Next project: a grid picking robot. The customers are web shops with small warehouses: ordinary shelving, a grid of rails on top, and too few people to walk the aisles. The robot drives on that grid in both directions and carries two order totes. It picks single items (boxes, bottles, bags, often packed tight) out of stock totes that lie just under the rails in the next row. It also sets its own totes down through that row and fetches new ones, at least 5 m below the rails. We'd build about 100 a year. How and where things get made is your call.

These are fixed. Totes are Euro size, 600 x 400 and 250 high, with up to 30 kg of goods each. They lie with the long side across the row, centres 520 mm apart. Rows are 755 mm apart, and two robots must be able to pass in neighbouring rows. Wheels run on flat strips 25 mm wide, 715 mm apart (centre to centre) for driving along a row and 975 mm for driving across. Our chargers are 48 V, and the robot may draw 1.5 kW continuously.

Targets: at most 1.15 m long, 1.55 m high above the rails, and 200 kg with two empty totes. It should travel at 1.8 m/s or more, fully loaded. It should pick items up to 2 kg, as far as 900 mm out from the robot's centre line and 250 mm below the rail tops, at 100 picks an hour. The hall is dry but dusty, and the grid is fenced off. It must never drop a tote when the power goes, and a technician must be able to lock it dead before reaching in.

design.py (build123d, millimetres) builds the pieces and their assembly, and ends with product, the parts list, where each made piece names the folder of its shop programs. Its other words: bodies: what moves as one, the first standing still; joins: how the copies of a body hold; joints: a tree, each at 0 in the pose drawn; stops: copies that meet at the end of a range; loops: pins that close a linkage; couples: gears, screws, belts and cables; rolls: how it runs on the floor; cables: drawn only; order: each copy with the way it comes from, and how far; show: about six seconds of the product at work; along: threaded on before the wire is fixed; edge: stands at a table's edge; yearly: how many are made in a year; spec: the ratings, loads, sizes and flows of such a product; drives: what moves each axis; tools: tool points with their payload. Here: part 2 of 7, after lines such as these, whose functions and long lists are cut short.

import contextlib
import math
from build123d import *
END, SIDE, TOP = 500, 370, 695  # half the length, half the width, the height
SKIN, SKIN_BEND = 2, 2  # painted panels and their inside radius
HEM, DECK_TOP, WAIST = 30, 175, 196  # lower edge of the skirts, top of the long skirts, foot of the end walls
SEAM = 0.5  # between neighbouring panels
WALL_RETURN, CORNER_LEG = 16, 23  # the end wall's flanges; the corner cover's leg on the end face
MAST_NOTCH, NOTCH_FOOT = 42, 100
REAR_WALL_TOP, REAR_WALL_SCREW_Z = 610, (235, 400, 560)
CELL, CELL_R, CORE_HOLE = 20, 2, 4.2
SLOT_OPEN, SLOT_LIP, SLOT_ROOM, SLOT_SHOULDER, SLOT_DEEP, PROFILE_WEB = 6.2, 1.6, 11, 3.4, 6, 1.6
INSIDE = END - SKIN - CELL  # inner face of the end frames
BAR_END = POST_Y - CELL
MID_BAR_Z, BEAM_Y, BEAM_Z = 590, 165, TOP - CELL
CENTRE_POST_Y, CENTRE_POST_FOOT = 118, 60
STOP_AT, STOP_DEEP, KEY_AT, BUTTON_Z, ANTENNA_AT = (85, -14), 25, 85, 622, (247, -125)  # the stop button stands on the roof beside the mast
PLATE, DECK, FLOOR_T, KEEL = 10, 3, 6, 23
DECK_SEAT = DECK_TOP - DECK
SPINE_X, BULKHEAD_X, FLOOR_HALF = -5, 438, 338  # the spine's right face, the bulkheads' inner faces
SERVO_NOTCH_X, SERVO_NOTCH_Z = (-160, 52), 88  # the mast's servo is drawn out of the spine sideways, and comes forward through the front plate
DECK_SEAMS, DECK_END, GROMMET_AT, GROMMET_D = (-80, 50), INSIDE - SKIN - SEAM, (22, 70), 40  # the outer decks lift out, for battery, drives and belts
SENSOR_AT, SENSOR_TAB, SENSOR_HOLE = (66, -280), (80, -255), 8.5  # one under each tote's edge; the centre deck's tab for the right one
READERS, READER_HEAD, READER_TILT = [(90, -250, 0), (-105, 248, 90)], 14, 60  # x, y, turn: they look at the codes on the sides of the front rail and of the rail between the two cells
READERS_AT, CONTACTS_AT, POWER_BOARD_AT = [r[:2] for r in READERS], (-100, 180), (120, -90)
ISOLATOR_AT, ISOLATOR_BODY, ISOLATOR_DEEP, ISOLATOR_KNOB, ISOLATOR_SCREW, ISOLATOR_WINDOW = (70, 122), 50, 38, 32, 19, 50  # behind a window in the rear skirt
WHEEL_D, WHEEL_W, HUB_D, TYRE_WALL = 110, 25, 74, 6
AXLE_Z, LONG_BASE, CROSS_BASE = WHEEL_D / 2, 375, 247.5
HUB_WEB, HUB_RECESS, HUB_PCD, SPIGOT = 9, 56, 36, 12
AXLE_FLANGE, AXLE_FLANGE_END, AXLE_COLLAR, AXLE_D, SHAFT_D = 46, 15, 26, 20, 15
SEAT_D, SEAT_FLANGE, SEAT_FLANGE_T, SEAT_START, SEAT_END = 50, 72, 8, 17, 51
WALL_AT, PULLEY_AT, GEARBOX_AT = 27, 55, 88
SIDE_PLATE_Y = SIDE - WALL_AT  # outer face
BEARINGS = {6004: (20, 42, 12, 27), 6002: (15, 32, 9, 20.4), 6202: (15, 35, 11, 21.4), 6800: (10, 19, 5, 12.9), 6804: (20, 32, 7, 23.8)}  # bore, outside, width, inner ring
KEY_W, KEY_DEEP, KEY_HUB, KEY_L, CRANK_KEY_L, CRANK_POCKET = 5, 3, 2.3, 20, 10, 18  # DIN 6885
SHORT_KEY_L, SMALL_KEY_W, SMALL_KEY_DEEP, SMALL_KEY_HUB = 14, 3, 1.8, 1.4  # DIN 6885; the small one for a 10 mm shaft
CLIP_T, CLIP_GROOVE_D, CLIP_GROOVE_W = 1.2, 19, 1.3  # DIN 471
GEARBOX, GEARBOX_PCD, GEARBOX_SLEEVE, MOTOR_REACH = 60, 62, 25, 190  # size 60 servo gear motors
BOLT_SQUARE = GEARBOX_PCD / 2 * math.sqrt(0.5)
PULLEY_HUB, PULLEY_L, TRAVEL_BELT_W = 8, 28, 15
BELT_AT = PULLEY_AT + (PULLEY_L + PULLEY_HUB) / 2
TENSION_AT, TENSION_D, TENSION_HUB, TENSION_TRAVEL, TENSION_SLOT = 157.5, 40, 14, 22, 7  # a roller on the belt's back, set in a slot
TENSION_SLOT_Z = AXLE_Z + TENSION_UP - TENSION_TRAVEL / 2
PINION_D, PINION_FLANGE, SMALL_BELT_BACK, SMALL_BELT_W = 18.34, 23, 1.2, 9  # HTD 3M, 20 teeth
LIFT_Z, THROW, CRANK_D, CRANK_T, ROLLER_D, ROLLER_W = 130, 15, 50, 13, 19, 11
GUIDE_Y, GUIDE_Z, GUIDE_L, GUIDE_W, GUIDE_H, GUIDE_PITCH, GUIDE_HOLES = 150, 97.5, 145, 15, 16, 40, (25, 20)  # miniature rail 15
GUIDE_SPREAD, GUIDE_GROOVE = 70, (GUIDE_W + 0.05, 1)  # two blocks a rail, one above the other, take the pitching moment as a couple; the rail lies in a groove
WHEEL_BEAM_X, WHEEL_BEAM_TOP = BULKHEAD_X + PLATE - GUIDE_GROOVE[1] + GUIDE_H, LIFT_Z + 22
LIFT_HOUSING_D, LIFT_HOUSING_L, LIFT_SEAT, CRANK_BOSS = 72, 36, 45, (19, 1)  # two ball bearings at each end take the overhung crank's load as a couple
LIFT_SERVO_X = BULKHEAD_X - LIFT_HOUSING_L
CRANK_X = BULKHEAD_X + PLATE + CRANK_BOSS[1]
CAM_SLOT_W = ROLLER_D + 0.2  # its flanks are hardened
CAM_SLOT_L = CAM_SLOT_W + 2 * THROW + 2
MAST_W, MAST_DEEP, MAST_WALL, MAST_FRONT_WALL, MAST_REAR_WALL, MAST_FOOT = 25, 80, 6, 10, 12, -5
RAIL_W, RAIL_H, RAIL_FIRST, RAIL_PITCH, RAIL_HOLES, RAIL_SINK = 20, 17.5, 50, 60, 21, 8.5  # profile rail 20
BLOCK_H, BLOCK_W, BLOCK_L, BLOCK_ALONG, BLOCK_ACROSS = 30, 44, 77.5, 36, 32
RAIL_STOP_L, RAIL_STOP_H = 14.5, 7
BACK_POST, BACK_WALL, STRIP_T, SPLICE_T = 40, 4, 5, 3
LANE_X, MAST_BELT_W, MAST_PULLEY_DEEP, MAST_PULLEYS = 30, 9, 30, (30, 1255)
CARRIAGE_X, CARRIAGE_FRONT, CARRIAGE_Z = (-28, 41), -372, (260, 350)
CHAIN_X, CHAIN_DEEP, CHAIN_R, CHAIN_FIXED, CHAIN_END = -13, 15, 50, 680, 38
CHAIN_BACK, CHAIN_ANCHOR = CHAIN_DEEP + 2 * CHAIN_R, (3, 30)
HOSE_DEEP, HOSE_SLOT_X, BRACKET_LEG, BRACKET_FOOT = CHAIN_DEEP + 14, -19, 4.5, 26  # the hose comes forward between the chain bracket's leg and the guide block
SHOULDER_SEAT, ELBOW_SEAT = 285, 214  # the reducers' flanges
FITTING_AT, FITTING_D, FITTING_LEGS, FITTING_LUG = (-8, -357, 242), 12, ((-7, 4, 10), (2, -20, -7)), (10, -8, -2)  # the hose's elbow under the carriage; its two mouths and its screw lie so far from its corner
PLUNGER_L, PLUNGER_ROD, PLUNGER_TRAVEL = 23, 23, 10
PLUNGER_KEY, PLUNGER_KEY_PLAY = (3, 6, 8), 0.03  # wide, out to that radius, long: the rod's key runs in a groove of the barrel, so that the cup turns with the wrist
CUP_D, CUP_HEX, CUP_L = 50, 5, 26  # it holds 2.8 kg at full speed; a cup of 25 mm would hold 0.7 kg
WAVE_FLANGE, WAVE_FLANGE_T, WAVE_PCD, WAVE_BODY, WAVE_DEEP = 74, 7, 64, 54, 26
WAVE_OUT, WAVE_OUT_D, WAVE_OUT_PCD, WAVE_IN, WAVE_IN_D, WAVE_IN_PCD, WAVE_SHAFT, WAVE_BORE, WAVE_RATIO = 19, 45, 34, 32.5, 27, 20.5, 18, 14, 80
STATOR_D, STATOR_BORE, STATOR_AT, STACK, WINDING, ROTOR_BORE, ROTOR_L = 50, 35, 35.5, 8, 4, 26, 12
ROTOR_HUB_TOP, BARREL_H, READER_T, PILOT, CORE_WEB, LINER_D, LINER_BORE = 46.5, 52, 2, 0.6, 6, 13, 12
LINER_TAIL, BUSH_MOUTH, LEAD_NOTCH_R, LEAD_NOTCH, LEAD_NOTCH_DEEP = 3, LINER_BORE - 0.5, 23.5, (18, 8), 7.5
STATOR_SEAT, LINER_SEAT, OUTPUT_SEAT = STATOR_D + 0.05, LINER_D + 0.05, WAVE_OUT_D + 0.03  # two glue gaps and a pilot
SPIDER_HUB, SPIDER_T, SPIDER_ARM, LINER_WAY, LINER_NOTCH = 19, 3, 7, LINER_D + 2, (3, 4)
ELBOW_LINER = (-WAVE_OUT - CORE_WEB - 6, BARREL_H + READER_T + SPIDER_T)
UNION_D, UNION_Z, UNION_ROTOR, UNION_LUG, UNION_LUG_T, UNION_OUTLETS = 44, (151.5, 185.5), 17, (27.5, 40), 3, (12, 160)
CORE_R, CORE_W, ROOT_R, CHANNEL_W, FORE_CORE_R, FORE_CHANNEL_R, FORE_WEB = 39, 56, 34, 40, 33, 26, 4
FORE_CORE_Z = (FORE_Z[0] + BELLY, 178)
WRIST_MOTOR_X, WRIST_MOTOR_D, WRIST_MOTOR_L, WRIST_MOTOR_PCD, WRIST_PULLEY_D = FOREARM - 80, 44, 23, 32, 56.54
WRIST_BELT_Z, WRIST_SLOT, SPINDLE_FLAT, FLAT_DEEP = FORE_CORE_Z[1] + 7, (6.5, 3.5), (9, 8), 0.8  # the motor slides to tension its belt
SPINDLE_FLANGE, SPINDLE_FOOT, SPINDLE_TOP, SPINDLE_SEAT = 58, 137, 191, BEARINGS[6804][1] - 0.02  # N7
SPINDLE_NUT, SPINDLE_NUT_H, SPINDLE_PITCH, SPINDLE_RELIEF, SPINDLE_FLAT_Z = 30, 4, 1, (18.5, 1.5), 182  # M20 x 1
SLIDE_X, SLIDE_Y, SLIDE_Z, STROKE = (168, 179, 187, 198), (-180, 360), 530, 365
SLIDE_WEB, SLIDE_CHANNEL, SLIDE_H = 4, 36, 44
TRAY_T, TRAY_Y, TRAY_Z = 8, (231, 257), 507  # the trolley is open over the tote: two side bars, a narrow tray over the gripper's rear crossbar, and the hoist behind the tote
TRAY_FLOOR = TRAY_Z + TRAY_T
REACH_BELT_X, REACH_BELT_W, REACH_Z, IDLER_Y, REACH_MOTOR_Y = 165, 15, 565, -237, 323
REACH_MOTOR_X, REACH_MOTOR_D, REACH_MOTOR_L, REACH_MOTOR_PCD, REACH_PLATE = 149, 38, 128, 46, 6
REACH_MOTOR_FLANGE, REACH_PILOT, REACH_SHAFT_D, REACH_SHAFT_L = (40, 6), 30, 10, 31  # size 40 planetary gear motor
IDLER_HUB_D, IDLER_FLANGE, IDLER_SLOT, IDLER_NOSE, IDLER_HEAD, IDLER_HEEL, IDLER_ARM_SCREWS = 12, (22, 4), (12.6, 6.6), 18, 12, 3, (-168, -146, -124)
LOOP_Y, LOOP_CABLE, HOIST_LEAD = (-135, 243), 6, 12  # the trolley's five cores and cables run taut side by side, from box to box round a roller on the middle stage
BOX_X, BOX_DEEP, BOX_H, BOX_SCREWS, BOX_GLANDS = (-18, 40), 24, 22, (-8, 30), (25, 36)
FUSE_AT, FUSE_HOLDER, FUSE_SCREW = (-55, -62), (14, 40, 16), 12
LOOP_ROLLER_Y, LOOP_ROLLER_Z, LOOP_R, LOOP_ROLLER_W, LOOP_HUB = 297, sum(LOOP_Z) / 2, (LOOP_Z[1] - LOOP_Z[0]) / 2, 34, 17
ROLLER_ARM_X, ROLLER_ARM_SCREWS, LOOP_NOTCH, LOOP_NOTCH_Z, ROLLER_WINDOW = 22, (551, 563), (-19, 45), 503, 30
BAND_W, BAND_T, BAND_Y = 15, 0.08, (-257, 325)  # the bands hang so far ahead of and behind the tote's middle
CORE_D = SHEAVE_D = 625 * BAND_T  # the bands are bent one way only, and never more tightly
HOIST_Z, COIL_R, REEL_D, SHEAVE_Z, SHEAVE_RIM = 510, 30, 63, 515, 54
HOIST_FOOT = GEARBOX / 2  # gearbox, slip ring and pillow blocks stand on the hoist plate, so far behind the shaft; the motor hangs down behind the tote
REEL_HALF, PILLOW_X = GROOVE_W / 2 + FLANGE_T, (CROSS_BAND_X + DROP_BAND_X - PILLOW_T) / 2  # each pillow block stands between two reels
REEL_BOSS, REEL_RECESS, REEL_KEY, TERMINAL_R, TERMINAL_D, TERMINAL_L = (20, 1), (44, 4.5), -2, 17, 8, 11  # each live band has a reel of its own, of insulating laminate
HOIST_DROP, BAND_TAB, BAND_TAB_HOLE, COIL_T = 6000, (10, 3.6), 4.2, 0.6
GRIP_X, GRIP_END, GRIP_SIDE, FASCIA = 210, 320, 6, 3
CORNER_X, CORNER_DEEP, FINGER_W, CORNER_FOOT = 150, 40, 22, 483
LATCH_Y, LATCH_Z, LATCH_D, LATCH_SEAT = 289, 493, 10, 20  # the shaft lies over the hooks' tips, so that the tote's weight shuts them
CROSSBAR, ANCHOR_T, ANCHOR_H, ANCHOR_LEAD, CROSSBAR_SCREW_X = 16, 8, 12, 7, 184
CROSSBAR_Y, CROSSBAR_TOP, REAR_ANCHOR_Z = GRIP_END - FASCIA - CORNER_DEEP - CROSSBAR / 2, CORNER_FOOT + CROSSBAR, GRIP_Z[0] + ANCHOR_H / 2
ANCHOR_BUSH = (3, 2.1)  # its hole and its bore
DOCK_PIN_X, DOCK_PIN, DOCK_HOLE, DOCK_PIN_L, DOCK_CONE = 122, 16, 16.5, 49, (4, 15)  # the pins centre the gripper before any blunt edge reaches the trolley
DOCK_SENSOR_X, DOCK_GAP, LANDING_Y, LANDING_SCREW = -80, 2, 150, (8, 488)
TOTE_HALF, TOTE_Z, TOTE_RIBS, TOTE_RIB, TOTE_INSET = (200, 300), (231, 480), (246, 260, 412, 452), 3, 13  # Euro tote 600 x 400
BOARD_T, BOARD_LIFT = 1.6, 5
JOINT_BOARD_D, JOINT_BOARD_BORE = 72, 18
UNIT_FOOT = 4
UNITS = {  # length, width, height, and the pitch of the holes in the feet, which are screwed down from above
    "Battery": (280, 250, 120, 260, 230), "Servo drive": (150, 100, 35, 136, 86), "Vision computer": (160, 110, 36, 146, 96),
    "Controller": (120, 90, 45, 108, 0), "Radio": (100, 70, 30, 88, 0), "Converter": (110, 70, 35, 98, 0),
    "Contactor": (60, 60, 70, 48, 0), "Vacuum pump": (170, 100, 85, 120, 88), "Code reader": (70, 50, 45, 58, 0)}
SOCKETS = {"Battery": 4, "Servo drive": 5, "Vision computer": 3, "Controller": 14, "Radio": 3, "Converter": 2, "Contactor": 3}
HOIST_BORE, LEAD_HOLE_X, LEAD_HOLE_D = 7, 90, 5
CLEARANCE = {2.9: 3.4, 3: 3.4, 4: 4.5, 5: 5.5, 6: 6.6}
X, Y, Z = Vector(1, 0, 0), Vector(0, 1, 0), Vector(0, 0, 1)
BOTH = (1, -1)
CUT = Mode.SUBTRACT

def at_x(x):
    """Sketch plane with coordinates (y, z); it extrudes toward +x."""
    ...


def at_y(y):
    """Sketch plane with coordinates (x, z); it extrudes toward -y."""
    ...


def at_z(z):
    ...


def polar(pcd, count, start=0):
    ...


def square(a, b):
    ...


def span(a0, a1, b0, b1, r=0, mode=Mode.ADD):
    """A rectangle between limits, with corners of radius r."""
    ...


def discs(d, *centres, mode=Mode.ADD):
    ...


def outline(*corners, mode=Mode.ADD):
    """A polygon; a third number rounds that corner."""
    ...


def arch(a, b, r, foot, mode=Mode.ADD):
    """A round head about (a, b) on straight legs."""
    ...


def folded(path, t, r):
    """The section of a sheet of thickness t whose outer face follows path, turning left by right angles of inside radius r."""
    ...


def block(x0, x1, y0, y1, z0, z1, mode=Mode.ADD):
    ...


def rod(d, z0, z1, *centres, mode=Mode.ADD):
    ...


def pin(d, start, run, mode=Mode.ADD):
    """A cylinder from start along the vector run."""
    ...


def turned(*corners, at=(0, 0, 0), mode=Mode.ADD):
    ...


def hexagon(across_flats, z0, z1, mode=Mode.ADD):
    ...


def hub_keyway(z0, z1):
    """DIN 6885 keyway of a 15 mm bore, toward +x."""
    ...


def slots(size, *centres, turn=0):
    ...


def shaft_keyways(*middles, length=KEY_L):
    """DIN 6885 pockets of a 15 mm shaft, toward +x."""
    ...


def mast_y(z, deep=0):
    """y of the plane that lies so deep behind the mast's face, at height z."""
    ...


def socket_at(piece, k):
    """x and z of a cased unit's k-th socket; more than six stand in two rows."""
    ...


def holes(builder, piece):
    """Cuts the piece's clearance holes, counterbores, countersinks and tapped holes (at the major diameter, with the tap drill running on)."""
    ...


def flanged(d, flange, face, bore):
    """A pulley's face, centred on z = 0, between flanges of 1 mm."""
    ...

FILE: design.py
def make_reach_idler_hub():
    (flange, t), face = IDLER_FLANGE, SLIDE_X[1] - REACH_BELT_X
    with BuildPart() as hub:
        turned((0, t - face), (IDLER_HUB_D, t - face, 0.5), (IDLER_HUB_D, face - t), (flange, face - t), (flange, face), (0, face))
        holes(hub, "Reach idler hub")
    return hub.part


def make_cable_roller():
    root = 2 * LOOP_R - LOOP_CABLE
    with BuildPart() as roller:
        h, rim, bore = LOOP_ROLLER_W / 2, root + 2 * LOOP_CABLE + 1, LOOP_HUB + 0.06
        turned((bore, -h), (rim, -h), (rim, 1 - h), (root, 2 - h), (root, h - 2), (rim, h - 1), (rim, h), (bore, h))
        rod(24, -h, h, *polar(68, 6), mode=CUT)
    return roller.part


def make_cable_roller_hub():
    with BuildPart() as hub:
        rod(LOOP_HUB, -LOOP_ROLLER_W / 2 - 0.5, ROLLER_ARM_X - REACH_PLATE / 2)
        holes(hub, "Cable roller hub")
    return hub.part


def make_wrist_pulley():
    with BuildPart() as pulley:
        flanged(WRIST_PULLEY_D, WRIST_PULLEY_D + 5, SMALL_BELT_W + 1, AXLE_D)
        turned((AXLE_D, -6), (23.5, -6), (23.5, -7), (AXLE_D, -7))
        rod(SPINDLE_NUT + 2, SPINDLE_TOP - SPINDLE_NUT_H - WRIST_BELT_Z, 6, mode=CUT)  # the spindle's nut lies here
        holes(pulley, "Wrist pulley")
    return pulley.part


# ================================================================ drives
def servo(piece, reach, bolted_through=True, angled=False):
    """A right-angle servo gear motor: the output runs along z from the mounting face, the motor along +x."""
    h = GEARBOX / 2
    with BuildPart() as case:
        with BuildSketch():
            span(-h, h, -h, h, 3)
        extrude(amount=GEARBOX)
        for x0, x1, inset, corner in ((h, h + 22, 2, 10), (h + 22, h + 32, 0, 4), (h + 32, reach - 38, 0.5, 9), (reach - 38, reach, 0.5, 14)):  # adapter, flange, stator, brake and encoder
            with BuildSketch(at_x(x0)):
                span(inset - h, h - inset, inset, GEARBOX - inset, corner)
            extrude(amount=x1 - x0)
        if angled:  # hybrid socket
            block(reach - 26, reach - 10, -8, 8, GEARBOX - 1, GEARBOX + 15)
            pin(14, (reach - 26, 0, GEARBOX + 7), -X * 8)
        else:
            pin(14, (reach, 0, h), X * 8)
        rod(GEARBOX_SLEEVE + 0.06, 0, GEARBOX, mode=CUT)
        if bolted_through:
            rod(CLEARANCE[5], 0, GEARBOX, *square(BOLT_SQUARE, BOLT_SQUARE), mode=CUT)
        holes(case, piece)
    return case.part


def make_travel_servo():
    return servo("Travel servo", MOTOR_REACH)


def make_lift_servo():
    return servo("Lift servo", MOTOR_REACH - 20)


def make_hoist_servo():
    return servo("Hoist servo", MOTOR_REACH + 10, bolted_through=False, angled=True)


def make_mast_servo():
    return servo("Mast servo", MOTOR_REACH)


def make_servo_sleeve():
    with BuildPart() as sleeve:
        turned((SHAFT_D, 0.5, 0.5), (GEARBOX_SLEEVE, 0.5), (GEARBOX_SLEEVE, GEARBOX - 0.5), (SHAFT_D, GEARBOX - 0.5, 0.5))
        hub_keyway(0, GEARBOX)
    return sleeve.part


def make_mast_servo_shaft():
    pulley = SPINE_X - PLATE - LANE_X
    with BuildPart() as shaft:
        turned((0, pulley - 16), (SHAFT_D, pulley - 16, 0.5), (SHAFT_D, pulley + 6), (18, pulley + 6), (18, 0.5), (GEARBOX_SLEEVE, 0.5), (GEARBOX_SLEEVE, GEARBOX - 0.5), (0, GEARBOX - 0.5))
        shaft_keyways(pulley - 4.5)
    return shaft.part


def make_reach_motor():
    (wide, t), bore = REACH_MOTOR_FLANGE, REACH_SHAFT_D + 0.06
    with BuildPart() as motor:
        turned((bore, 2), (REACH_PILOT - 0.04, 2, 0.3), (REACH_PILOT - 0.04, -t), (REACH_MOTOR_D, -t), (REACH_MOTOR_D, -48), (REACH_MOTOR_D - 1, -48), (REACH_MOTOR_D - 1, -50), (REACH_MOTOR_D, -50),
               (REACH_MOTOR_D, -REACH_MOTOR_L, 2), (0, -REACH_MOTOR_L), (0, -20), (bore, -20))
        with BuildSketch(at_z(-t)):
            RectangleRounded(wide, wide, 3)
            discs(bore, mode=CUT)
            discs(CLEARANCE[4], *polar(REACH_MOTOR_PCD, 4, 45), mode=CUT)
        extrude(amount=t)
    return motor.part


def make_reach_motor_shaft():
    with BuildPart() as shaft:
        turned((0, -19.9), (REACH_SHAFT_D, -19.9), (REACH_SHAFT_D, REACH_SHAFT_L, 0.5), (0, REACH_SHAFT_L))
        with BuildSketch(at_x(REACH_SHAFT_D / 2 - SMALL_KEY_DEEP)):
            with Locations((0, REACH_BELT_X - REACH_MOTOR_X)):
                SlotOverall(SHORT_KEY_L, SMALL_KEY_W, rotation=90)
        extrude(amount=SMALL_KEY_W, mode=CUT)
    return shaft.part


def make_wrist_motor():
    with BuildPart() as motor:
        turned((6.06, 0), (WRIST_MOTOR_D, 0, 0.5), (WRIST_MOTOR_D, -WRIST_MOTOR_L, 1), (0, -WRIST_MOTOR_L), (0, -15), (6.06, -15))
        holes(motor, "Wrist motor")
    return motor.part


def make_wrist_motor_shaft():
    with BuildPart() as shaft:
        turned((0, -14.9), (6, -14.9), (6, 17, 0.4), (0, 17))
        block(2.5, 4, -3, 3, 0.5, 18, CUT)
    return shaft.part


def make_latch_actuator():
    """Its output runs along z; +x is up, +y toward the strip that carries it. The motor lies along the strip, clear of the tote's opening."""
    with BuildPart() as actuator:
        with BuildSketch(at_z(-12)):
            span(-9.8, 33, -11.5, GRIP_END - FASCIA - STRIP_T - LATCH_Y, 3)
        extrude(amount=24)
        pin(22, (21, 10, -12), -Z * 48)
        rod(16.06, -12, 12, mode=CUT)
        holes(actuator, "Latch actuator")
    return actuator.part


def make_latch_actuator_sleeve():
    with BuildPart() as sleeve:
        turned((LATCH_D, -12), (16, -12), (16, 12.1), (19.6, 12.1), (19.6, 20), (LATCH_D, 20))
        holes(sleeve, "Latch actuator sleeve")
    return sleeve.part


def make_reducer_housing():
    with BuildPart() as case:
        turned((WAVE_SHAFT + 0.9, WAVE_DEEP), (WAVE_BODY, WAVE_DEEP, 0.8), (WAVE_BODY, 0), (WAVE_FLANGE, 0), (WAVE_FLANGE, -WAVE_FLANGE_T), (WAVE_BODY, -WAVE_FLANGE_T),
               (WAVE_BODY, 1 - WAVE_OUT, 0.8), (WAVE_OUT_D + 0.1, 1 - WAVE_OUT), (WAVE_OUT_D + 0.1, -2), (WAVE_SHAFT + 0.9, -2))
        rod(3.5, -WAVE_FLANGE_T, 0, *polar(WAVE_PCD, 8), mode=CUT)
    return case.part


def make_reducer_output():
    with BuildPart() as disc:
        turned((WAVE_SHAFT + 0.9, -2.3), (WAVE_OUT_D, -2.3, 0.5), (WAVE_OUT_D, -WAVE_OUT, 0.2), (WAVE_SHAFT + 5, -WAVE_OUT), (WAVE_SHAFT + 5, 1 - WAVE_OUT), (WAVE_SHAFT + 0.9, 1 - WAVE_OUT))
        holes(disc, "Reducer output")
    return disc.part


def make_reducer_input():
    with BuildPart() as shaft:
        turned((WAVE_BORE, -WAVE_OUT - 1), (WAVE_SHAFT, -WAVE_OUT - 1, 0.5), (WAVE_SHAFT, WAVE_DEEP + 0.4), (WAVE_IN_D, WAVE_DEEP + 0.4), (WAVE_IN_D, WAVE_IN), (WAVE_BORE, WAVE_IN))
        holes(shaft, "Reducer input")
    return shaft.part


def make_stator():
    low, high, coil = STATOR_AT, STATOR_AT + STACK, STATOR_D - 3.2
    with BuildPart() as stator:
        turned((STATOR_BORE, low), (STATOR_BORE + 1, low), (STATOR_BORE + 1, low - WINDING, 1), (coil, low - WINDING, 1), (coil, low), (STATOR_D, low),
               (STATOR_D, high), (coil, high), (coil, high + WINDING, 1), (STATOR_BORE + 1, high + WINDING, 1), (STATOR_BORE + 1, high), (STATOR_BORE, high))
    return stator.part


def make_rotor():
    low = STATOR_AT + (STACK - ROTOR_L) / 2
    with BuildPart() as rotor:
        turned((ROTOR_BORE, low), (STATOR_BORE - 1.2, low), (STATOR_BORE - 1.2, low + ROTOR_L), (ROTOR_BORE, low + ROTOR_L))
    return rotor.part


def make_encoder_ring():
    z = ROTOR_HUB_TOP
    with BuildPart() as ring:
        turned((WAVE_BORE, z), (31, z), (31, z + 2), (44, z + 2), (44, BARREL_H - 1), (27.5, BARREL_H - 1), (27.5, z + 2), (WAVE_BORE, z + 2))
        holes(ring, "Encoder ring")
    return ring.part


def make_encoder_reader():
    with BuildPart() as reader:
        turned((28, BARREL_H), (JOINT_BOARD_D, BARREL_H), (JOINT_BOARD_D, BARREL_H + READER_T), (28, BARREL_H + READER_T))
        block(20, 37, -5, 5, BARREL_H, BARREL_H + READER_T, CUT)  # the motor's leads pass here
        holes(reader, "Encoder reader")
    return reader.part


def make_slip_ring():
    with BuildPart() as case:
        with BuildSketch():
            arch(0, 0, 22, -HOIST_FOOT)
            discs(24.06, mode=CUT)
        extrude(amount=26)
        holes(case, "Slip ring")
    return case.part


def make_slip_ring_rotor():
    with BuildPart() as rotor:
        turned((SHAFT_D, 0), (24, 0), (24, 26.1), (28, 26.1), (28, 34), (SHAFT_D, 34))
        holes(rotor, "Slip ring rotor")
    return rotor.part


def make_band_coil():
    turns, t = 6, COIL_T
    rise = (COIL_R - 0.5 - t - CORE_D / 2) / turns / 2
    flank = lambda r: [Edge.make_three_point_arc(((-1) ** k * (r + k * rise), 0), (-(-1) ** k * rise / 2, (-1) ** k * (r + (k + 0.5) * rise)), (-(-1) ** k * (r + (k + 1) * rise), 0)) for k in range(2 * turns)]
    inner, outer = flank(CORE_D / 2), flank(CORE_D / 2 + t)
    with BuildPart() as coil:
        with BuildSketch():
            add(Face(Wire([*inner, Edge.make_line(inner[-1] @ 1, outer[-1] @ 1), *outer, Edge.make_line(outer[0] @ 0, inner[0] @ 0)])))
        extrude(amount=BAND_W / 2, both=True)
        block(CORE_D / 2 - BAND_TAB[0], CORE_D / 2 + t / 2, -t / 2, t / 2, -BAND_TAB[1] / 2, BAND_TAB[1] / 2)
    return coil.part


def make_band_terminal():
    """A slit brass pin, whose screw clamps the band's end and the lead's lug; z counts from the band's middle."""
    top = REEL_HALF - REEL_RECESS[1]
    with BuildPart() as terminal:
        turned((0, top - TERMINAL_L), (TERMINAL_D - 0.05, top - TERMINAL_L, 0.5), (TERMINAL_D - 0.05, top), (5.5, top), (5.5, top + 3, 0.3), (0, top + 3))
        block(-TERMINAL_D, TERMINAL_D, -COIL_T / 2, COIL_T / 2, -BAND_TAB[1] / 2, BAND_TAB[1] / 2, CUT)
        hexagon(2.5, top + 1.5, top + 3, CUT)
    return terminal.part


def make_anchor_bush():
    (hole, bore), length = ANCHOR_BUSH, FASCIA + STRIP_T
    with BuildPart() as bush:
        turned((bore, 0), (hole - 0.2, 0), (hole - 0.2, length), (bore, length))
    return bush.part


def make_lead_bush():
    with BuildPart() as bush:
        turned((3.4, 0), (LEAD_HOLE_D - 0.05, 0), (LEAD_HOLE_D - 0.05, 3.5), (3.4, 3.5))
    return bush.part


def grommet(hole, bore, lip, sheet, proud):
    with BuildPart() as ring:
        turned((bore, -sheet - proud, 0.8), (lip, -sheet - proud, 0.5), (lip, -sheet), (hole, -sheet), (hole, 0), (lip, 0), (lip, proud, 0.5), (bore, proud, 0.8))
    return ring.part


def make_grommet():
    return grommet(GROMMET_D, GROMMET_D - 6, GROMMET_D + 7, DECK, 2.5)


def make_board_grommet():
    """It stands still with the board, and keeps the leads off the rim of the turning liner."""
    return grommet(JOINT_BOARD_BORE, BUSH_MOUTH, JOINT_BOARD_BORE + 3, BOARD_T, 1.8)


def make_liner_bush():
    with BuildPart() as bush:
        turned((LINER_D + 0.05, 0), (LINER_D + 5, 0), (LINER_D + 5, -LINER_TAIL - 3), (BUSH_MOUTH, -LINER_TAIL - 3), (BUSH_MOUTH, -LINER_TAIL), (LINER_D + 0.05, -LINER_TAIL))
        fillet(bush.edges().group_by(Axis.Z)[0].sort_by(SortBy.RADIUS)[0], 2.5)
    return bush.part


def make_junction_box():
    """Glands in its +y face grip the flexing cables and the fixed leads."""
    with BuildPart() as box:
        with BuildSketch():
            span(*BOX_X, -BOX_DEEP / 2, BOX_DEEP / 2, 1)
        extrude(amount=BOX_H)
        chamfer(box.edges().group_by(Axis.Z)[-1], 0.8)
        holes(box, "Junction box")
    return box.part


def make_fuse_holder():
    wide, long, high = FUSE_HOLDER
    with BuildPart() as holder:
        with BuildSketch():
            RectangleRounded(wide, long, 2)
        extrude(amount=high)
        block(-2, 2, -5.5, 5.5, high, high + 4)  # the blade fuse, pulled by hand
        holes(holder, "Fuse holder")
    return holder.part


def make_band_anchor():
    with BuildPart() as anchor:
        rod(5, -8, 0)
        block(-BAND_W / 2 - 1, BAND_W / 2 + 1, -ANCHOR_H / 2, ANCHOR_H / 2, 0, ANCHOR_T)
    return anchor.part


def make_dock_buffer():
    with BuildPart() as buffer:
        turned((0, -8), (5, -8), (5, 0), (16, 0), (16, TRAY_Z - CROSSBAR_TOP, 1), (0, TRAY_Z - CROSSBAR_TOP))
    return buffer.part


def make_dock_pin():
    tip, cone = DOCK_CONE
    with BuildPart() as taper:
        turned((0, -10), (8, -10), (8, 0), (20, 0), (20, 7, 0.5), (DOCK_PIN, 7), (DOCK_PIN, DOCK_PIN_L - cone), (tip, DOCK_PIN_L), (0, DOCK_PIN_L))
        for s in BOTH:
            block(s * 8.5, s * DOCK_PIN, -DOCK_PIN, DOCK_PIN, 0, 7, CUT)  # spanner flats
    return taper.part


def make_dock_sensor():
    with BuildPart() as sensor:
        turned((0, CROSSBAR_TOP + DOCK_GAP - TRAY_FLOOR), (8, CROSSBAR_TOP + DOCK_GAP - TRAY_FLOOR), (8, 12), (6.5, 12), (6.5, 18), (0, 18))
    return sensor.part


def make_landing_sensor():
    """Its underside looks at the tote's rim; its back lies at x = 0."""
    with BuildPart() as sensor:
        with BuildSketch(at_z(CORNER_FOOT + 0.5)):
            span(-18, 0, -14, 14, 1)
        extrude(amount=9)
        holes(sensor, "Landing sensor")
    return sensor.part


# ================================================================ guides
def rail_section(wide, high, waist, play=0):
    w, n = wide / 2 + play, waist / 2 + play
    half = [(w, 0), (w, 0.3 * high), (n, 0.45 * high), (n, 0.65 * high), (w, 0.8 * high), (w, high + play)]
    outline(*((x, -y) for x, y in half), *((-x, -y) for x, y in half[::-1]))


def make_mast_rail():
    with BuildPart() as rail:
        with BuildSketch(at_z(RAIL_FIRST - RAIL_PITCH / 2)):
            rail_section(RAIL_W, RAIL_H, 14.6)
        extrude(amount=RAIL_HOLES * RAIL_PITCH)
        holes(rail, "Mast rail")
    return rail.part


def guide_block(piece, wide, high, gap, length, steel, rail):
    with BuildPart() as carriage:
        block(-wide / 2, wide / 2, -high, -gap, -steel / 2, steel / 2)
        block(0.5 - wide / 2, wide / 2 - 0.5, 0.5 - high, -gap, -length / 2, length / 2)  # end caps and wipers
        with BuildSketch():
            rail_section(*rail, play=0.03)
        extrude(amount=length, both=True, mode=CUT)
        holes(carriage, piece)
    return carriage.part


def make_mast_block():
    return guide_block("Mast block", BLOCK_W, BLOCK_H, 4.6, BLOCK_L, 50.5, (RAIL_W, RAIL_H, 14.6))


def make_rail_stop():
    with BuildPart() as stop:
        block(-RAIL_W / 2, RAIL_W / 2, -RAIL_H - RAIL_STOP_H, -RAIL_H, -RAIL_STOP_L / 2, RAIL_STOP_L / 2)
        holes(stop, "Rail stop")
    return stop.part


def make_lift_rail():
    with BuildPart() as rail:
        with BuildSketch():
            rail_section(GUIDE_W, 10, 13)
        extrude(amount=GUIDE_L / 2, both=True)
        holes(rail, "Lift rail")
    return rail.part


def make_lift_block():
    return guide_block("Lift block", 32, GUIDE_H, 4, 42.1, 26.7, (GUIDE_W, 10, 13))


def make_follower_stud():
    with BuildPart() as stud:
        turned((0, -10), (8, -10), (8, 0), (15, 0), (15, 1), (10, 1), (10, ROLLER_W + 1.2), (15, ROLLER_W + 1.2), (15, ROLLER_W + 2), (0, ROLLER_W + 2))
        hexagon(4, ROLLER_W - 2, ROLLER_W + 2, CUT)
    return stud.part


def make_follower_roller():
    with BuildPart() as roller:
        turned((10.06, 1.1), (ROLLER_D, 1.1, 0.3), (ROLLER_D, ROLLER_W + 1.1, 0.3), (10.06, ROLLER_W + 1.1))
    return roller.part


def slide_channel(piece, back, mouth):
    """A channel of the telescopic rail, about the rail's middle; its web lies at x = back."""
    middle, way = (SLIDE_X[1] + SLIDE_X[2]) / 2, math.copysign(1, mouth - back)
    with BuildPart() as channel:
        with BuildSketch(at_y(SLIDE_Y[1])):
            span(back - middle, mouth - middle, -SLIDE_CHANNEL / 2, SLIDE_CHANNEL / 2, 1)
            web, lip, end = back - middle + way * SLIDE_WEB, mouth - middle - way * 1.5, mouth - middle
            outline((web, 14), (lip, 14), (lip, 10), (end, 10), (end, -10), (lip, -10), (lip, -14), (web, -14), mode=CUT)
        extrude(amount=SLIDE_Y[1] - SLIDE_Y[0])
        holes(channel, piece)
    return channel.part


def make_fixed_slide():
    return slide_channel("Fixed slide", SLIDE_X[3], SLIDE_X[2])


def make_running_slide():
    return slide_channel("Running slide", SLIDE_X[0], SLIDE_X[1])


def make_middle_slide():
    web = (SLIDE_X[2] - SLIDE_X[1]) / 2
    with BuildPart() as beam:
        with BuildSketch(at_y(SLIDE_Y[1])):
            span(0.05 - web, web - 0.05, -SLIDE_H / 2, SLIDE_H / 2)
            span(-web - 2, web + 2, -9.95, 9.95)
            for s in BOTH:
                span(s * (web + 1.55), s * (web + 5.5), -13.95, 13.95)
        extrude(amount=SLIDE_Y[1] - SLIDE_Y[0])
        holes(beam, "Middle slide")
    return beam.part


# ================================================================ electrics and pneumatics
def unit_screws(piece):
    a, b = UNITS[piece][3:]
    return list(dict.fromkeys(square(a / 2, b / 2)))


def unit_feet(piece):
    """The case is cut away over each of its feet, for the screw and its driver."""
    long, wide, high = UNITS[piece][:3]
    for x, y in unit_screws(piece):
        out_x, out_y = math.copysign(1, x), math.copysign(1, y)
        block(x - 7 * out_x, long * out_x, y - 7 * out_y, wide * out_y if y else 7 * out_y, UNIT_FOOT, high, CUT)


def unit(piece, fins=0):
    """A cased unit on its base, with its sockets on its -y face and fins on top"""
    long, wide, high = UNITS[piece][:3]
    with BuildPart() as case:
        with BuildSketch():
            span(-long / 2, long / 2, -wide / 2, wide / 2, 4)
        extrude(amount=high)
        chamfer(case.edges().group_by(Axis.Z)[-1], 1.5)
        for x, z in (socket_at(piece, k) for k in range(SOCKETS[piece])):
            block(x - 6, x + 6, -wide / 2 - 6, -wide / 2, z - 6, z + 6)
        for k in range(fins):
            y = (k - (fins - 1) / 2) * wide / (fins + 1)
            block(-long / 2, long / 2, y - 3, y + 3, high - 7, high, CUT)
        unit_feet(piece)
        holes(case, piece)
    return case.part


def make_battery():
    return unit("Battery")


def make_servo_drive():
    return unit("Servo drive", fins=7)


def make_vision_computer():
    return unit("Vision computer", fins=8)


def make_controller():
    return unit("Controller")


def make_radio():
    return unit("Radio")


def make_converter():
    return unit("Converter", fins=5)


def make_contactor():
    return unit("Contactor")


def make_vacuum_pump():
    long, wide, high = UNITS["Vacuum pump"][:3]
    with BuildPart() as pump:
        block(-long / 2, long / 2, -wide / 2, wide / 2, 0, UNIT_FOOT)
        pin(60, (-long / 2, 0, 38), X * 100)
        with BuildSketch(at_z(UNIT_FOOT)):
            span(10, long / 2, -36, 36, 8)
        extrude(amount=high - 15 - UNIT_FOOT)
        block(30, 66, -14, 14, high - 15, high)  # release valve and pressure sensor
        pin(12, (48, 0, high), Z * 8)
        holes(pump, "Vacuum pump")
    return pump.part


def make_code_reader():
    long, wide, high = UNITS["Code reader"][:3]
    with BuildPart() as reader:
        with BuildSketch():
            span(-long / 2, long / 2, -wide / 2, wide / 2, 5)
        extrude(amount=high)
        rod(36, -READER_HEAD, 0)
        window = Vector(0, -math.sin(math.radians(READER_TILT)), -math.cos(math.radians(READER_TILT)))
        pin(40, Vector(0, -9, -READER_HEAD), window * 12, CUT)  # the slanted window, with its light
        block(-long / 2 + 5, long / 2 - 5, -wide / 2, wide / 2, 0, high)
        unit_feet("Code reader")
        pin(12, (0, 0, high), Z * 8)
        holes(reader, "Code reader")
    return reader.part


def make_charge_contacts():
    with BuildPart() as pad:
        block(-40, 40, -25, 25, -6.5, 0)
        for s in BOTH:
            block(-32, 32, s * 5, s * 20, -8, -6.5)
        holes(pad, "Charge contacts")
    return pad.part


def make_tote_sensor():
    with BuildPart() as sensor:
        turned((0, -14), (8, -14), (8, 0), (13, 0), (13, 3), (9, 3), (9, 20), (18, 20, 0.5), (18, 28, 0.5), (0, 28))
    return sensor.part


def make_stop_button():
    with BuildPart() as body:
        turned((0, -STOP_DEEP), (21, -STOP_DEEP), (21, -13), (22, -13), (22, 0), (29.5, 0), (29.5, 11, 1), (18.2, 11), (18.2, 4), (0, 4))  # for a 22.3 mm panel hole
    return body.part


def make_stop_button_head():
    with BuildPart() as head:
        turned((0, 9), (18.1, 9), (18.1, 20), (40, 20, 1), (40, 39), (0, 39))
        fillet(head.edges().group_by(Axis.Z)[-1], 9)
    return head.part


def make_key_switch():
    with BuildPart() as switch:
        turned((0, -47), (21, -47), (21, -13), (22, -13), (22, 0), (29.5, 0), (29.5, 11, 1), (20, 11), (20, 16, 1), (0, 16))
        block(-1, 1, -5, 5, 10, 16, CUT)
    return switch.part


def make_isolator():
    """Its knob stands out along z, through the rear plate."""
    with BuildPart() as switch:
        with BuildSketch(at_z(-ISOLATOR_DEEP)):
            RectangleRounded(ISOLATOR_BODY, ISOLATOR_BODY, 4)
        extrude(amount=ISOLATOR_DEEP)
        rod(ISOLATOR_KNOB, 0, PLATE + 8)
        with BuildSketch(at_z(PLATE + 8)):
            SlotOverall(ISOLATOR_KNOB - 2, 9)
        extrude(amount=16)
        holes(switch, "Isolator")
    return switch.part


def make_antenna():
    with BuildPart() as puck:
        turned((0, -14), (22, -14), (22, 0), (32, 0), (32, 9, 2), (0, 9))
    return puck.part


def make_panel_nut():
    with BuildPart() as nut:
        turned((22, -SKIN), (29, -SKIN), (29, -SKIN - 6), (22, -SKIN - 6))
        rod(3, -SKIN - 6, -SKIN, *polar(29, 12), mode=CUT)
    return nut.part


def make_camera():
    with BuildPart() as camera:
        with BuildSketch(at_z(-24)):
            span(-41, 41, -13, 13, 10)
        extrude(amount=24)
        rod(9, -24, -23, (-28, 0), (-8, 0), (10, 0), (28, 0), mode=CUT)
        holes(camera, "Camera")
    return camera.part


def make_chain_bracket():
    with BuildPart() as bracket:
        block(CARRIAGE_X[0], CARRIAGE_X[0] + BRACKET_LEG, -26, -4, -36, CHAIN_END)
        block(CARRIAGE_X[0], -16, -26, -4, BRACKET_FOOT - 4, CHAIN_END)
        block(CHAIN_X - 6, -16, -4, 0, BRACKET_FOOT, CHAIN_END)
        block(CHAIN_X - 6, CHAIN_X + 6, -3, CHAIN_DEEP + 20, BRACKET_FOOT, CHAIN_END)
        rod(6.5, BRACKET_FOOT, CHAIN_END, (CHAIN_X, HOSE_DEEP), mode=CUT)  # it grips the hose
        holes(bracket, "Chain bracket")
    return bracket.part

def make_chain_anchor():
    t, low = CHAIN_ANCHOR[0], CHAIN_FIXED - CHAIN_ANCHOR[1]
    with BuildPart() as anchor:
        block(SPINE_X - t, SPINE_X, MAST_DEEP - MAST_REAR_WALL, CHAIN_BACK + 7, low, CHAIN_FIXED)
        block(CHAIN_X - 6.5, SPINE_X, CHAIN_BACK - 7, CHAIN_BACK + 7, low + 10, CHAIN_FIXED)
        rod(10.5, low, CHAIN_FIXED, (CHAIN_X, CHAIN_BACK), mode=CUT)  # it grips the three cables
        holes(anchor, "Chain anchor")
    return anchor.part


def make_hose_elbow():
    (a, b, c), d, legs = FITTING_LUG, FITTING_D, [(Vector(leg), Vector(leg).normalized()) for leg in FITTING_LEGS]
    corner = Plane((0, 0, 0), z_dir=legs[0][1] - legs[1][1]).location
    with BuildPart() as elbow:
        add(corner * Solid.make_sphere(d / 2 + 0.3))
        block(3, a + 4, b - 4, b + 4, c, CARRIAGE_Z[0] - FITTING_AT[2])
        for mouth, way in legs:
            pin(d, Vector(), mouth - way * 3)
            pin(d - 3, Vector(), mouth)
            pin(d - 1, mouth, -way * 1.5)  # release collar
        add(corner * Solid.make_sphere(2.5), mode=CUT)
        for mouth, _ in legs:
            pin(4, mouth, -mouth, CUT)
        holes(elbow, "Hose elbow")
    return elbow.part


UNION_LUGS = [polar(2 * UNION_LUG[0], 1, s * UNION_LUG[1])[0] for s in BOTH]


def make_rotary_joint():
    (low, high), bore = UNION_Z, UNION_ROTOR + 0.06
    with BuildPart() as case:
        turned((0, low), (UNION_D, low, 1), (UNION_D, high, 1), (bore, high), (bore, low + 2), (0, low + 2))
        with BuildSketch(at_z(FORE_CORE_Z[1] - FORE_WEB)):
            for x, y in UNION_LUGS:
                SlotCenterPoint((0.85 * x, 0.85 * y), (x, y), 8)
        extrude(amount=-UNION_LUG_T)
        pin(10, (UNION_D / 2 - 2, 0, UNION_OUTLETS[1]), X * 10)  # push-in outlet for the hose
        holes(case, "Rotary joint")
    return case.part


def make_rotary_joint_rotor():
    """Its socket takes the elbow liner's foot, and its dog the liner's notch."""
    (wide, deep), foot, top = LINER_NOTCH, ELBOW_SEAT + ELBOW_LINER[0], UNION_Z[1] + 3
    with BuildPart() as rotor:
        turned((0, UNION_Z[0] + 2.05), (UNION_ROTOR, UNION_Z[0] + 2.05), (UNION_ROTOR, top), (LINER_SEAT, top, 0.5), (LINER_SEAT, foot), (0, foot))
        pin(wide - 0.05, (LINER_BORE / 2 - 0.2, 0, foot + deep - wide / 2), X * 1.5)
    return rotor.part


def make_swivel_stud():
    with BuildPart() as stud:
        turned((6, -8), (12, -8), (12, 0), (15, 0), (15, 2), (10, 2), (10, 14), (14, 14), (14, 15.5), (0, 15.5), (0, 12), (6, 12))
        pin(4, (-6, 0, 8), X * 12, CUT)
    return stud.part


def make_swivel_banjo():
    with BuildPart() as banjo:
        rod(17, 2.05, 13.95)
        pin(11, (0, 0, 8), -X * 24)
        rod(10.06, 0, 16, mode=CUT)
        pin(4, (0, 0, 8), -X * 24, CUT)
    return banjo.part


def make_plunger():
    (wide, out, long), play = PLUNGER_KEY, PLUNGER_KEY_PLAY
    with BuildPart() as barrel:
        turned((5, 10), (10, 10), (10, 0), (15, 0), (15, -PLUNGER_L, 0.5), (10.06, -PLUNGER_L), (10.06, -2), (5, -2))
        block(0, out + play, -wide / 2 - play, wide / 2 + play, -2 - PLUNGER_TRAVEL - long, -2, CUT)
    return barrel.part


def make_plunger_rod():
    foot, (wide, out, long) = -PLUNGER_L - PLUNGER_ROD, PLUNGER_KEY
    with BuildPart() as stem:
        turned((5, -2 - PLUNGER_TRAVEL), (10, -2 - PLUNGER_TRAVEL), (10, -PLUNGER_L - PLUNGER_TRAVEL), (14, -PLUNGER_L - PLUNGER_TRAVEL, 0.5), (14, foot, 0.5),
               (9.73, foot), (9.73, foot + 8), (5, foot + 8))  # G1/8
        block(out / 2, out, -wide / 2, wide / 2, -2 - PLUNGER_TRAVEL - long, -2 - PLUNGER_TRAVEL)
    return stem.part


def make_cup():
    r, neck, fold = CUP_D, CUP_D - 14, (CUP_L - 8) / 3
    with BuildPart() as cup:
        hexagon(14, -CUP_HEX, 0)
        rod(9.73, 0, 6.5)  # G1/8
        folds = [(r if k % 2 else neck, -CUP_HEX - 8 - k * fold) for k in range(4)]
        turned((0, -CUP_HEX), (15, -CUP_HEX), (15, -CUP_HEX - 6), (neck, -CUP_HEX - 6), *folds, *((d - 4, z) for d, z in folds[::-1]), (0, folds[0][1]))
        rod(4, -CUP_HEX - 9, 7, mode=CUT)
    return cup.part


def make_tote():
    (a, b), (foot, top), t = TOTE_HALF, TOTE_Z, TOTE_RIB
    wa, wb = a - TOTE_INSET, b - TOTE_INSET
    with BuildPart() as tote:
        with BuildSketch(at_z(TOTE_RIBS[0])):
            span(-wa, wa, -wb, wb, 8)
        extrude(amount=top - TOTE_RIBS[0])
        for z, high in (*((z, t) for z in TOTE_RIBS), (top - 8, 8)):
            with BuildSketch(at_z(z)):
                span(-a, a, -b, b, 10)
            extrude(amount=high)
        for z, high, inset in ((foot, t, 18), (foot, TOTE_RIBS[0] - foot, 28)):  # stacking foot
            with BuildSketch(at_z(z)):
                span(inset - a, a - inset, inset - b, b - inset, 6)
            extrude(amount=high)
        with BuildSketch(at_z(TOTE_RIBS[0])):  # the corner blocks are closed round the corner
            span(-a, a, -b, b, 10)
            span(-181, 181, -b, b, mode=CUT)
            span(-a, a, -279, 279, mode=CUT)
        extrude(amount=343 - TOTE_RIBS[0])
        for x in (-60, 0, 60):  # the ribs under the rim run out into the wall
            with BuildSketch(at_x(x - t / 2)):
                for s in BOTH:
                    outline((s * wb, top), (s * wb, 432), (s * b, TOTE_RIBS[-1]), (s * b, top))
            extrude(amount=t, dir=X)
        ribs = []
        for i, j in square(1, 1):
            ribs += [(i * x, i * (x + t), j * wb, j * b, z0, z1) for x, z0, z1 in ((178, 246, top), (156, 246, 343), (50, 246, 260), (104, 246, 260))]
            ribs += [(i * wa, i * a, j * y, j * (y + t), z0, z1) for y, z0, z1 in ((276, 246, top), (254, 246, top), (232, 246, 343), (150, 412, top), (50, 412, top))]
            ribs += [(i * x, i * (x + t), j * (b - 28), j * (b - 18), foot, 246) for x in (30, 90, 150)]
            for z in range(280, 341, 20):  # rungs of the corner blocks
                ribs += [(i * 156, i * 181, j * wb, j * b, z, z + t), (i * wa, i * a, j * 232, j * 279, z, z + t)]
            ribs += [(i * wa, i * a, j * 254, j * 279, z, z + t) for z in (376, 432)]
        add([Solid.make_box(abs(r[1] - r[0]), abs(r[3] - r[2]), r[5] - r[4], Plane((min(r[:2]), min(r[2:4]), r[4]))) for r in ribs])
        block(31 - a, a - 31, 31 - b, b - 31, foot + t, TOTE_RIBS[0] + t, CUT)
        with BuildSketch(at_z(TOTE_RIBS[0] + t)):
            span(t - wa, wa - t, t - wb, wb - t, 5)
        extrude(amount=top, mode=CUT)
        with BuildSketch(at_y(b)):
            discs(7, *((38 * k, 270) for k in range(-3, 4)))  # drain holes
        extrude(amount=2 * b, mode=CUT)
    return tote.part


# ================================================================ chassis
def side_plate(piece, notched):
    with BuildPart() as plate:
        with BuildSketch(at_y(PLATE - SIDE_PLATE_Y)):
            span(-INSIDE, INSIDE, KEEL, DECK_SEAT)
            discs(SEAT_D, *((s * LONG_BASE, AXLE_Z) for s in BOTH), mode=CUT)
            for s in BOTH:
                span(s * 240, s * 310, 52, 142, 20, CUT)
            span(100, 195, 52, 142, 20, CUT)
            slots((TENSION_TRAVEL + TENSION_SLOT, TENSION_SLOT), (LONG_BASE - TENSION_AT, TENSION_SLOT_Z), turn=90)
            if notched:
                span(*SERVO_NOTCH_X, SERVO_NOTCH_Z, DECK_TOP + 20, 10, CUT)  # for the mast's foot and its servo
            else:
                span(-100, -195, 52, 142, 20, CUT)
                discs(ISOLATOR_KNOB + 1, (-ISOLATOR_AT[0], ISOLATOR_AT[1]), mode=CUT)
        extrude(amount=PLATE)
        holes(plate, piece)
    return plate.part


def make_front_plate():
    return side_plate("Front plate", True)


def make_rear_plate():
    return side_plate("Rear plate", False)


def make_bulkhead():
    half = SIDE_PLATE_Y - PLATE
    with BuildPart() as plate:
        with BuildSketch(at_x(BULKHEAD_X)):
            span(-half, half, KEEL, DECK_SEAT)
            for s in BOTH:
                span(s * CROSS_BASE - 31, s * CROSS_BASE + 31, 0, 102, 8, CUT)  # the cross wheels' pulleys rise and fall here
                span(s * 50, s * 125, 40, 140, 15, CUT)
            discs(LIFT_SEAT, (0, LIFT_Z), mode=CUT)
        extrude(amount=PLATE)
        for s in BOTH:
            wide, deep = GUIDE_GROOVE
            block(BULKHEAD_X + PLATE - deep, END, s * GUIDE_Y - wide / 2, s * GUIDE_Y + wide / 2, 0, DECK_TOP, CUT)
        holes(plate, "Bulkhead")
    return plate.part


def make_spine():
    half, nose = SIDE_PLATE_Y - PLATE, 90
    belt_y = SIDE - BELT_AT
    with BuildPart() as plate:
        with BuildSketch(at_x(SPINE_X - PLATE)):
            outline((-half, KEEL), (half, KEEL), (half, DECK_SEAT), (mast_y(DECK_SEAT), DECK_SEAT), (mast_y(nose), nose), (-half, nose))
            for s in BOTH:
                span(s * belt_y - 12, s * belt_y + 12, 0, 80, 5, CUT)
            span(160, 262, 55, 142, 15, CUT)
            span(-78, 78, 48, 100, 15, CUT)  # the harness crosses here
            discs(22, (0, LIFT_Z), mode=CUT)
            discs(28, tuple((MAST_FRAME * Pos(0, MAST_PULLEY_DEEP, MAST_PULLEYS[0])).position)[1:], mode=CUT)
        extrude(amount=PLATE)
        holes(plate, "Spine")
    return plate.part


def deck_outline(x0, x1):
    span(x0, x1, SKIN - SIDE + 0.3, SIDE - SKIN - 0.3, 2)


def make_centre_deck():
    with BuildPart() as sheet:
        with BuildSketch(at_z(DECK_SEAT)):
            deck_outline(*DECK_SEAMS)
            span(0, SENSOR_TAB[0], SKIN - SIDE + 0.3, SENSOR_TAB[1], 2)
            span(-MAST_NOTCH, MAST_NOTCH, -SIDE - 20, mast_y(DECK_TOP, MAST_DEEP) + 4, 5, CUT)
            for s in BOTH:
                span(SPINE_X - 1, SPINE_X + CELL + 1, s * (CENTRE_POST_Y - CELL - 1), s * (CENTRE_POST_Y + CELL + 1), 2, CUT)
            discs(GROMMET_D, GROMMET_AT, mode=CUT)
        extrude(amount=DECK)
        holes(sheet, "Centre deck")
    return sheet.part


def outer_deck(piece, x0, x1):
    with BuildPart() as sheet:
        with BuildSketch(at_z(DECK_SEAT)):
            deck_outline(x0, x1)
            if x0 > 0:
                span(0, SENSOR_TAB[0] + SEAM, -SIDE - 10, SENSOR_TAB[1] + SEAM, 2, CUT)
        extrude(amount=DECK)
        holes(sheet, piece)
    return sheet.part


def make_left_deck():
    return outer_deck("Left deck", -DECK_END, DECK_SEAMS[0] - SEAM)


def make_right_deck():
    return outer_deck("Right deck", DECK_SEAMS[1] + SEAM, DECK_END)


def make_floor():
    with BuildPart() as sheet:
        with BuildSketch(at_z(KEEL - FLOOR_T)):
            span(-FLOOR_HALF, FLOOR_HALF, -SIDE_PLATE_Y, SIDE_PLATE_Y, 3)
            discs(38, *READERS_AT, mode=CUT)
            discs(16, CONTACTS_AT, mode=CUT)
            with Locations((-250, 300), (170, -300)):
                with GridLocations(14, 0, 9, 1):
                    SlotOverall(40, 7, rotation=90, mode=CUT)  # vents
        extrude(amount=FLOOR_T)
        holes(sheet, "Floor")
    return sheet.part


def make_wheel_beam():
    end, foot = CROSS_BASE + 39, KEEL + 2
    with BuildPart() as beam:
        with BuildSketch(at_x(WHEEL_BEAM_X)):
            half = [(end, foot, 5), (end, 92, 10), (GUIDE_Y + 50, 104), (GUIDE_Y + 22, WHEEL_BEAM_TOP, 8)]
            outline(*half, *((-c[0], *c[1:]) for c in half[::-1]))
            discs(SEAT_D, *((s * CROSS_BASE, AXLE_Z) for s in BOTH), mode=CUT)
            span(-70, 70, 45, 88, 15, CUT)
            for s in BOTH:
                span(s * 50, s * 122, 112, 138, 10, CUT)
            slots((TENSION_TRAVEL + TENSION_SLOT, TENSION_SLOT), (CROSS_BASE - TENSION_AT, TENSION_SLOT_Z), turn=90)
            slots((CAM_SLOT_L, CAM_SLOT_W), (0, LIFT_Z))
        extrude(amount=PLATE)
        holes(beam, "Wheel beam")
    return beam.part


def make_lift_shaft():
    end = CRANK_X + CRANK_T
    with BuildPart() as shaft:
        rod(SHAFT_D, -end, end)
        shaft_keyways(LIFT_SERVO_X - GEARBOX / 2)
        shaft_keyways(*(s * (CRANK_X + CRANK_POCKET / 2) for s in BOTH), length=CRANK_POCKET)  # open at the ends, so that the keys bear in full
        holes(shaft, "Lift shaft")
    return shaft.part


def make_lift_housing():
    """z counts outward from the bulkhead's inner face."""
    (_, outside, wide, _), back, pilot = BEARINGS[6202], -LIFT_HOUSING_L, LIFT_SEAT - 0.03
    seat = outside - 0.02  # N7
    with BuildPart() as housing:
        turned((seat, back, 0.5), (LIFT_HOUSING_D, back, 0.5), (LIFT_HOUSING_D, 0, 0.5), (pilot, 0), (pilot, PLATE, 0.5), (seat, PLATE, 0.5), (seat, PLATE - wide), (outside - 5, PLATE - wide),
               (outside - 5, back + wide), (seat, back + wide))
        holes(housing, "Lift housing")
    return housing.part


def make_crank():
    boss, proud = CRANK_BOSS  # it bears on the bearing's inner ring only
    with BuildPart() as crank:
        turned((SHAFT_D, -proud, 0.5), (boss, -proud), (boss, 0), (CRANK_D, 0, 0.5), (CRANK_D, CRANK_T, 0.5), (SHAFT_D, CRANK_T, 0.5))
        hub_keyway(-proud, CRANK_T)
        holes(crank, "Crank")
    return crank.part


# ================================================================ wheel unit
RIB_D = WHEEL_D - 2 * TYRE_WALL


def make_wheel_hub():
    with BuildPart() as hub:
        turned((SPIGOT, 0, 0.5), (HUB_D, 0), (HUB_D, TYRE_WALL), (RIB_D, TYRE_WALL), (RIB_D, WHEEL_W - TYRE_WALL), (HUB_D, WHEEL_W - TYRE_WALL), (HUB_D, WHEEL_W),
               (HUB_RECESS, WHEEL_W, 0.5), (HUB_RECESS, HUB_WEB), (SPIGOT, HUB_WEB, 0.5))
        holes(hub, "Wheel hub")
    return hub.part


def make_tyre():
    with BuildPart() as tyre:
        turned((HUB_D, 0), (WHEEL_D, 0), (WHEEL_D, WHEEL_W), (HUB_D, WHEEL_W), (HUB_D, WHEEL_W - TYRE_WALL), (RIB_D, WHEEL_W - TYRE_WALL), (RIB_D, TYRE_WALL), (HUB_D, TYRE_WALL))
        fillet(tyre.edges().filter_by(GeomType.CIRCLE).sort_by(SortBy.RADIUS)[-2:], 2.5)
    return tyre.part


def axle(piece, end, keys):
    groove = SEAT_END + CLIP_GROOVE_W
    with BuildPart() as shaft:
        turned((0, 1), (SPIGOT - 0.03, 1, 0.5), (SPIGOT - 0.03, HUB_WEB), (AXLE_FLANGE, HUB_WEB, 0.5), (AXLE_FLANGE, AXLE_FLANGE_END, 0.5), (AXLE_COLLAR, AXLE_FLANGE_END),
               (AXLE_COLLAR, SEAT_START), (AXLE_D, SEAT_START), (AXLE_D, SEAT_END), (CLIP_GROOVE_D, SEAT_END), (CLIP_GROOVE_D, groove), (AXLE_D, groove),
               (AXLE_D, PULLEY_AT, 0.5), (SHAFT_D, PULLEY_AT), (SHAFT_D, end, 0.5), (0, end))
        shaft_keyways(*keys)
        holes(shaft, piece)
    return shaft.part


PULLEY_KEY, GEARBOX_KEY = PULLEY_AT + KEY_L / 2 + 1.5, GEARBOX_AT + GEARBOX / 2
DRIVE_AXLE_END, BELTED_AXLE_END = GEARBOX_AT + GEARBOX - 10, PULLEY_AT + PULLEY_L


def make_drive_axle():
    return axle("Drive axle", DRIVE_AXLE_END, (PULLEY_KEY, GEARBOX_KEY))


def make_belted_axle():
    return axle("Belted axle", BELTED_AXLE_END, (PULLEY_KEY,))


def make_bearing_housing():
    _, outside, wide, _ = BEARINGS[6004]
    face, pilot = WALL_AT + PLATE, SEAT_D - 0.03
    with BuildPart() as housing:
        turned((outside, SEAT_START, 0.5), (pilot, SEAT_START, 0.5), (pilot, face), (SEAT_FLANGE, face, 0.5), (SEAT_FLANGE, face + SEAT_FLANGE_T, 0.5), (SEAT_D, face + SEAT_FLANGE_T),
               (SEAT_D, SEAT_END, 0.5), (outside, SEAT_END, 0.5), (outside, SEAT_END - wide), (outside - 5, SEAT_END - wide), (outside - 5, SEAT_START + wide), (outside, SEAT_START + wide))
        holes(housing, "Bearing housing")
    return housing.part


# ================================================================ slotted frame
def slotted(piece, cells, z0, z1):
    """A length of profile 20 x 20 or 40 x 20 along z; its width lies along x."""
    h, o, w = CELL / 2, SLOT_OPEN / 2, SLOT_ROOM / 2
    floor = w - (SLOT_DEEP - SLOT_SHOULDER)
    half = [(o, h + 1), (o, h - SLOT_LIP), (w, h - SLOT_LIP), (w, h - SLOT_SHOULDER), (floor, h - SLOT_DEEP)]
    middles = [(k - (cells - 1) / 2) * CELL for k in range(cells)]
    with BuildPart() as bar:
        with BuildSketch(at_z(z0)):
            span(-cells * h, cells * h, -h, h, CELL_R)
            for x, turn in [(x, turn) for x in middles for turn in (0, 180)] + [(middles[0], 90), (middles[-1], -90)]:
                with Locations(Location((x, 0), turn)):
                    outline(*half, *((-a, b) for a, b in half[::-1]), mode=CUT)
            discs(CORE_HOLE, *((x, 0) for x in middles), mode=CUT)
            if cells == 2:
                neck = h - w - PROFILE_WEB
                void = [(neck, SLOT_LIP - h), (neck, -SLOT_DEEP), (SLOT_DEEP, -neck), (SLOT_DEEP, neck), (neck, SLOT_DEEP), (neck, h - SLOT_LIP)]
                outline(*void, *((-a, -b) for a, b in void), mode=CUT)
        extrude(amount=z1 - z0)
        holes(bar, piece)
    return bar.part


def make_left_post():
    return slotted("Left post", 2, HEM, TOP)


def make_right_post():
    return slotted("Right post", 2, HEM, TOP)


def make_top_bar():
    return slotted("Top bar", 2, -BAR_END, BAR_END)


def make_bottom_bar():
    return slotted("Bottom bar", 2, -BAR_END, BAR_END)


def make_middle_bar():
    return slotted("Middle bar", 1, -BAR_END, BAR_END)


def make_long_beam():
    return slotted("Long beam", 2, -INSIDE, INSIDE)


def make_cross_beam():
    return slotted("Cross beam", 2, CELL / 2 - BEAM_Y, BEAM_Y - CELL / 2)


def make_centre_post():
    return slotted("Centre post", 2, CENTRE_POST_FOOT, TOP - 2 * CELL)


# ================================================================ panels
def make_end_wall():
    with BuildPart() as wall:
        with BuildSketch(at_z(WAIST)):
            folded([(END - WALL_RETURN, -SIDE), (END, -SIDE), (END, SIDE), (END - WALL_RETURN, SIDE)], SKIN, SKIN_BEND)
        extrude(amount=TOP - WAIST)
        holes(wall, "End wall")
    return wall.part


def make_rear_wall():
    with BuildPart() as wall:
        with BuildSketch(at_z(DECK_TOP + SEAM)):
            folded([(INSIDE, BAR_END), (INSIDE, SIDE), (-INSIDE, SIDE), (-INSIDE, BAR_END)], SKIN, SKIN_BEND)
        extrude(amount=REAR_WALL_TOP - DECK_TOP - SEAM)
        holes(wall, "Rear wall")
    return wall.part


def corner_cover(piece, hand):
    path = [(END - WALL_RETURN, hand * SIDE), (END, hand * SIDE), (END, hand * (SIDE - CORNER_LEG))]
    with BuildPart() as cover:
        with BuildSketch(at_z(HEM)):
            folded(path[::-hand], SKIN, SKIN_BEND)
        extrude(amount=WAIST - SEAM - HEM)
        holes(cover, piece)
    return cover.part


def make_left_corner_cover():
    return corner_cover("Left corner cover", -1)


def make_right_corner_cover():
    return corner_cover("Right corner cover", 1)
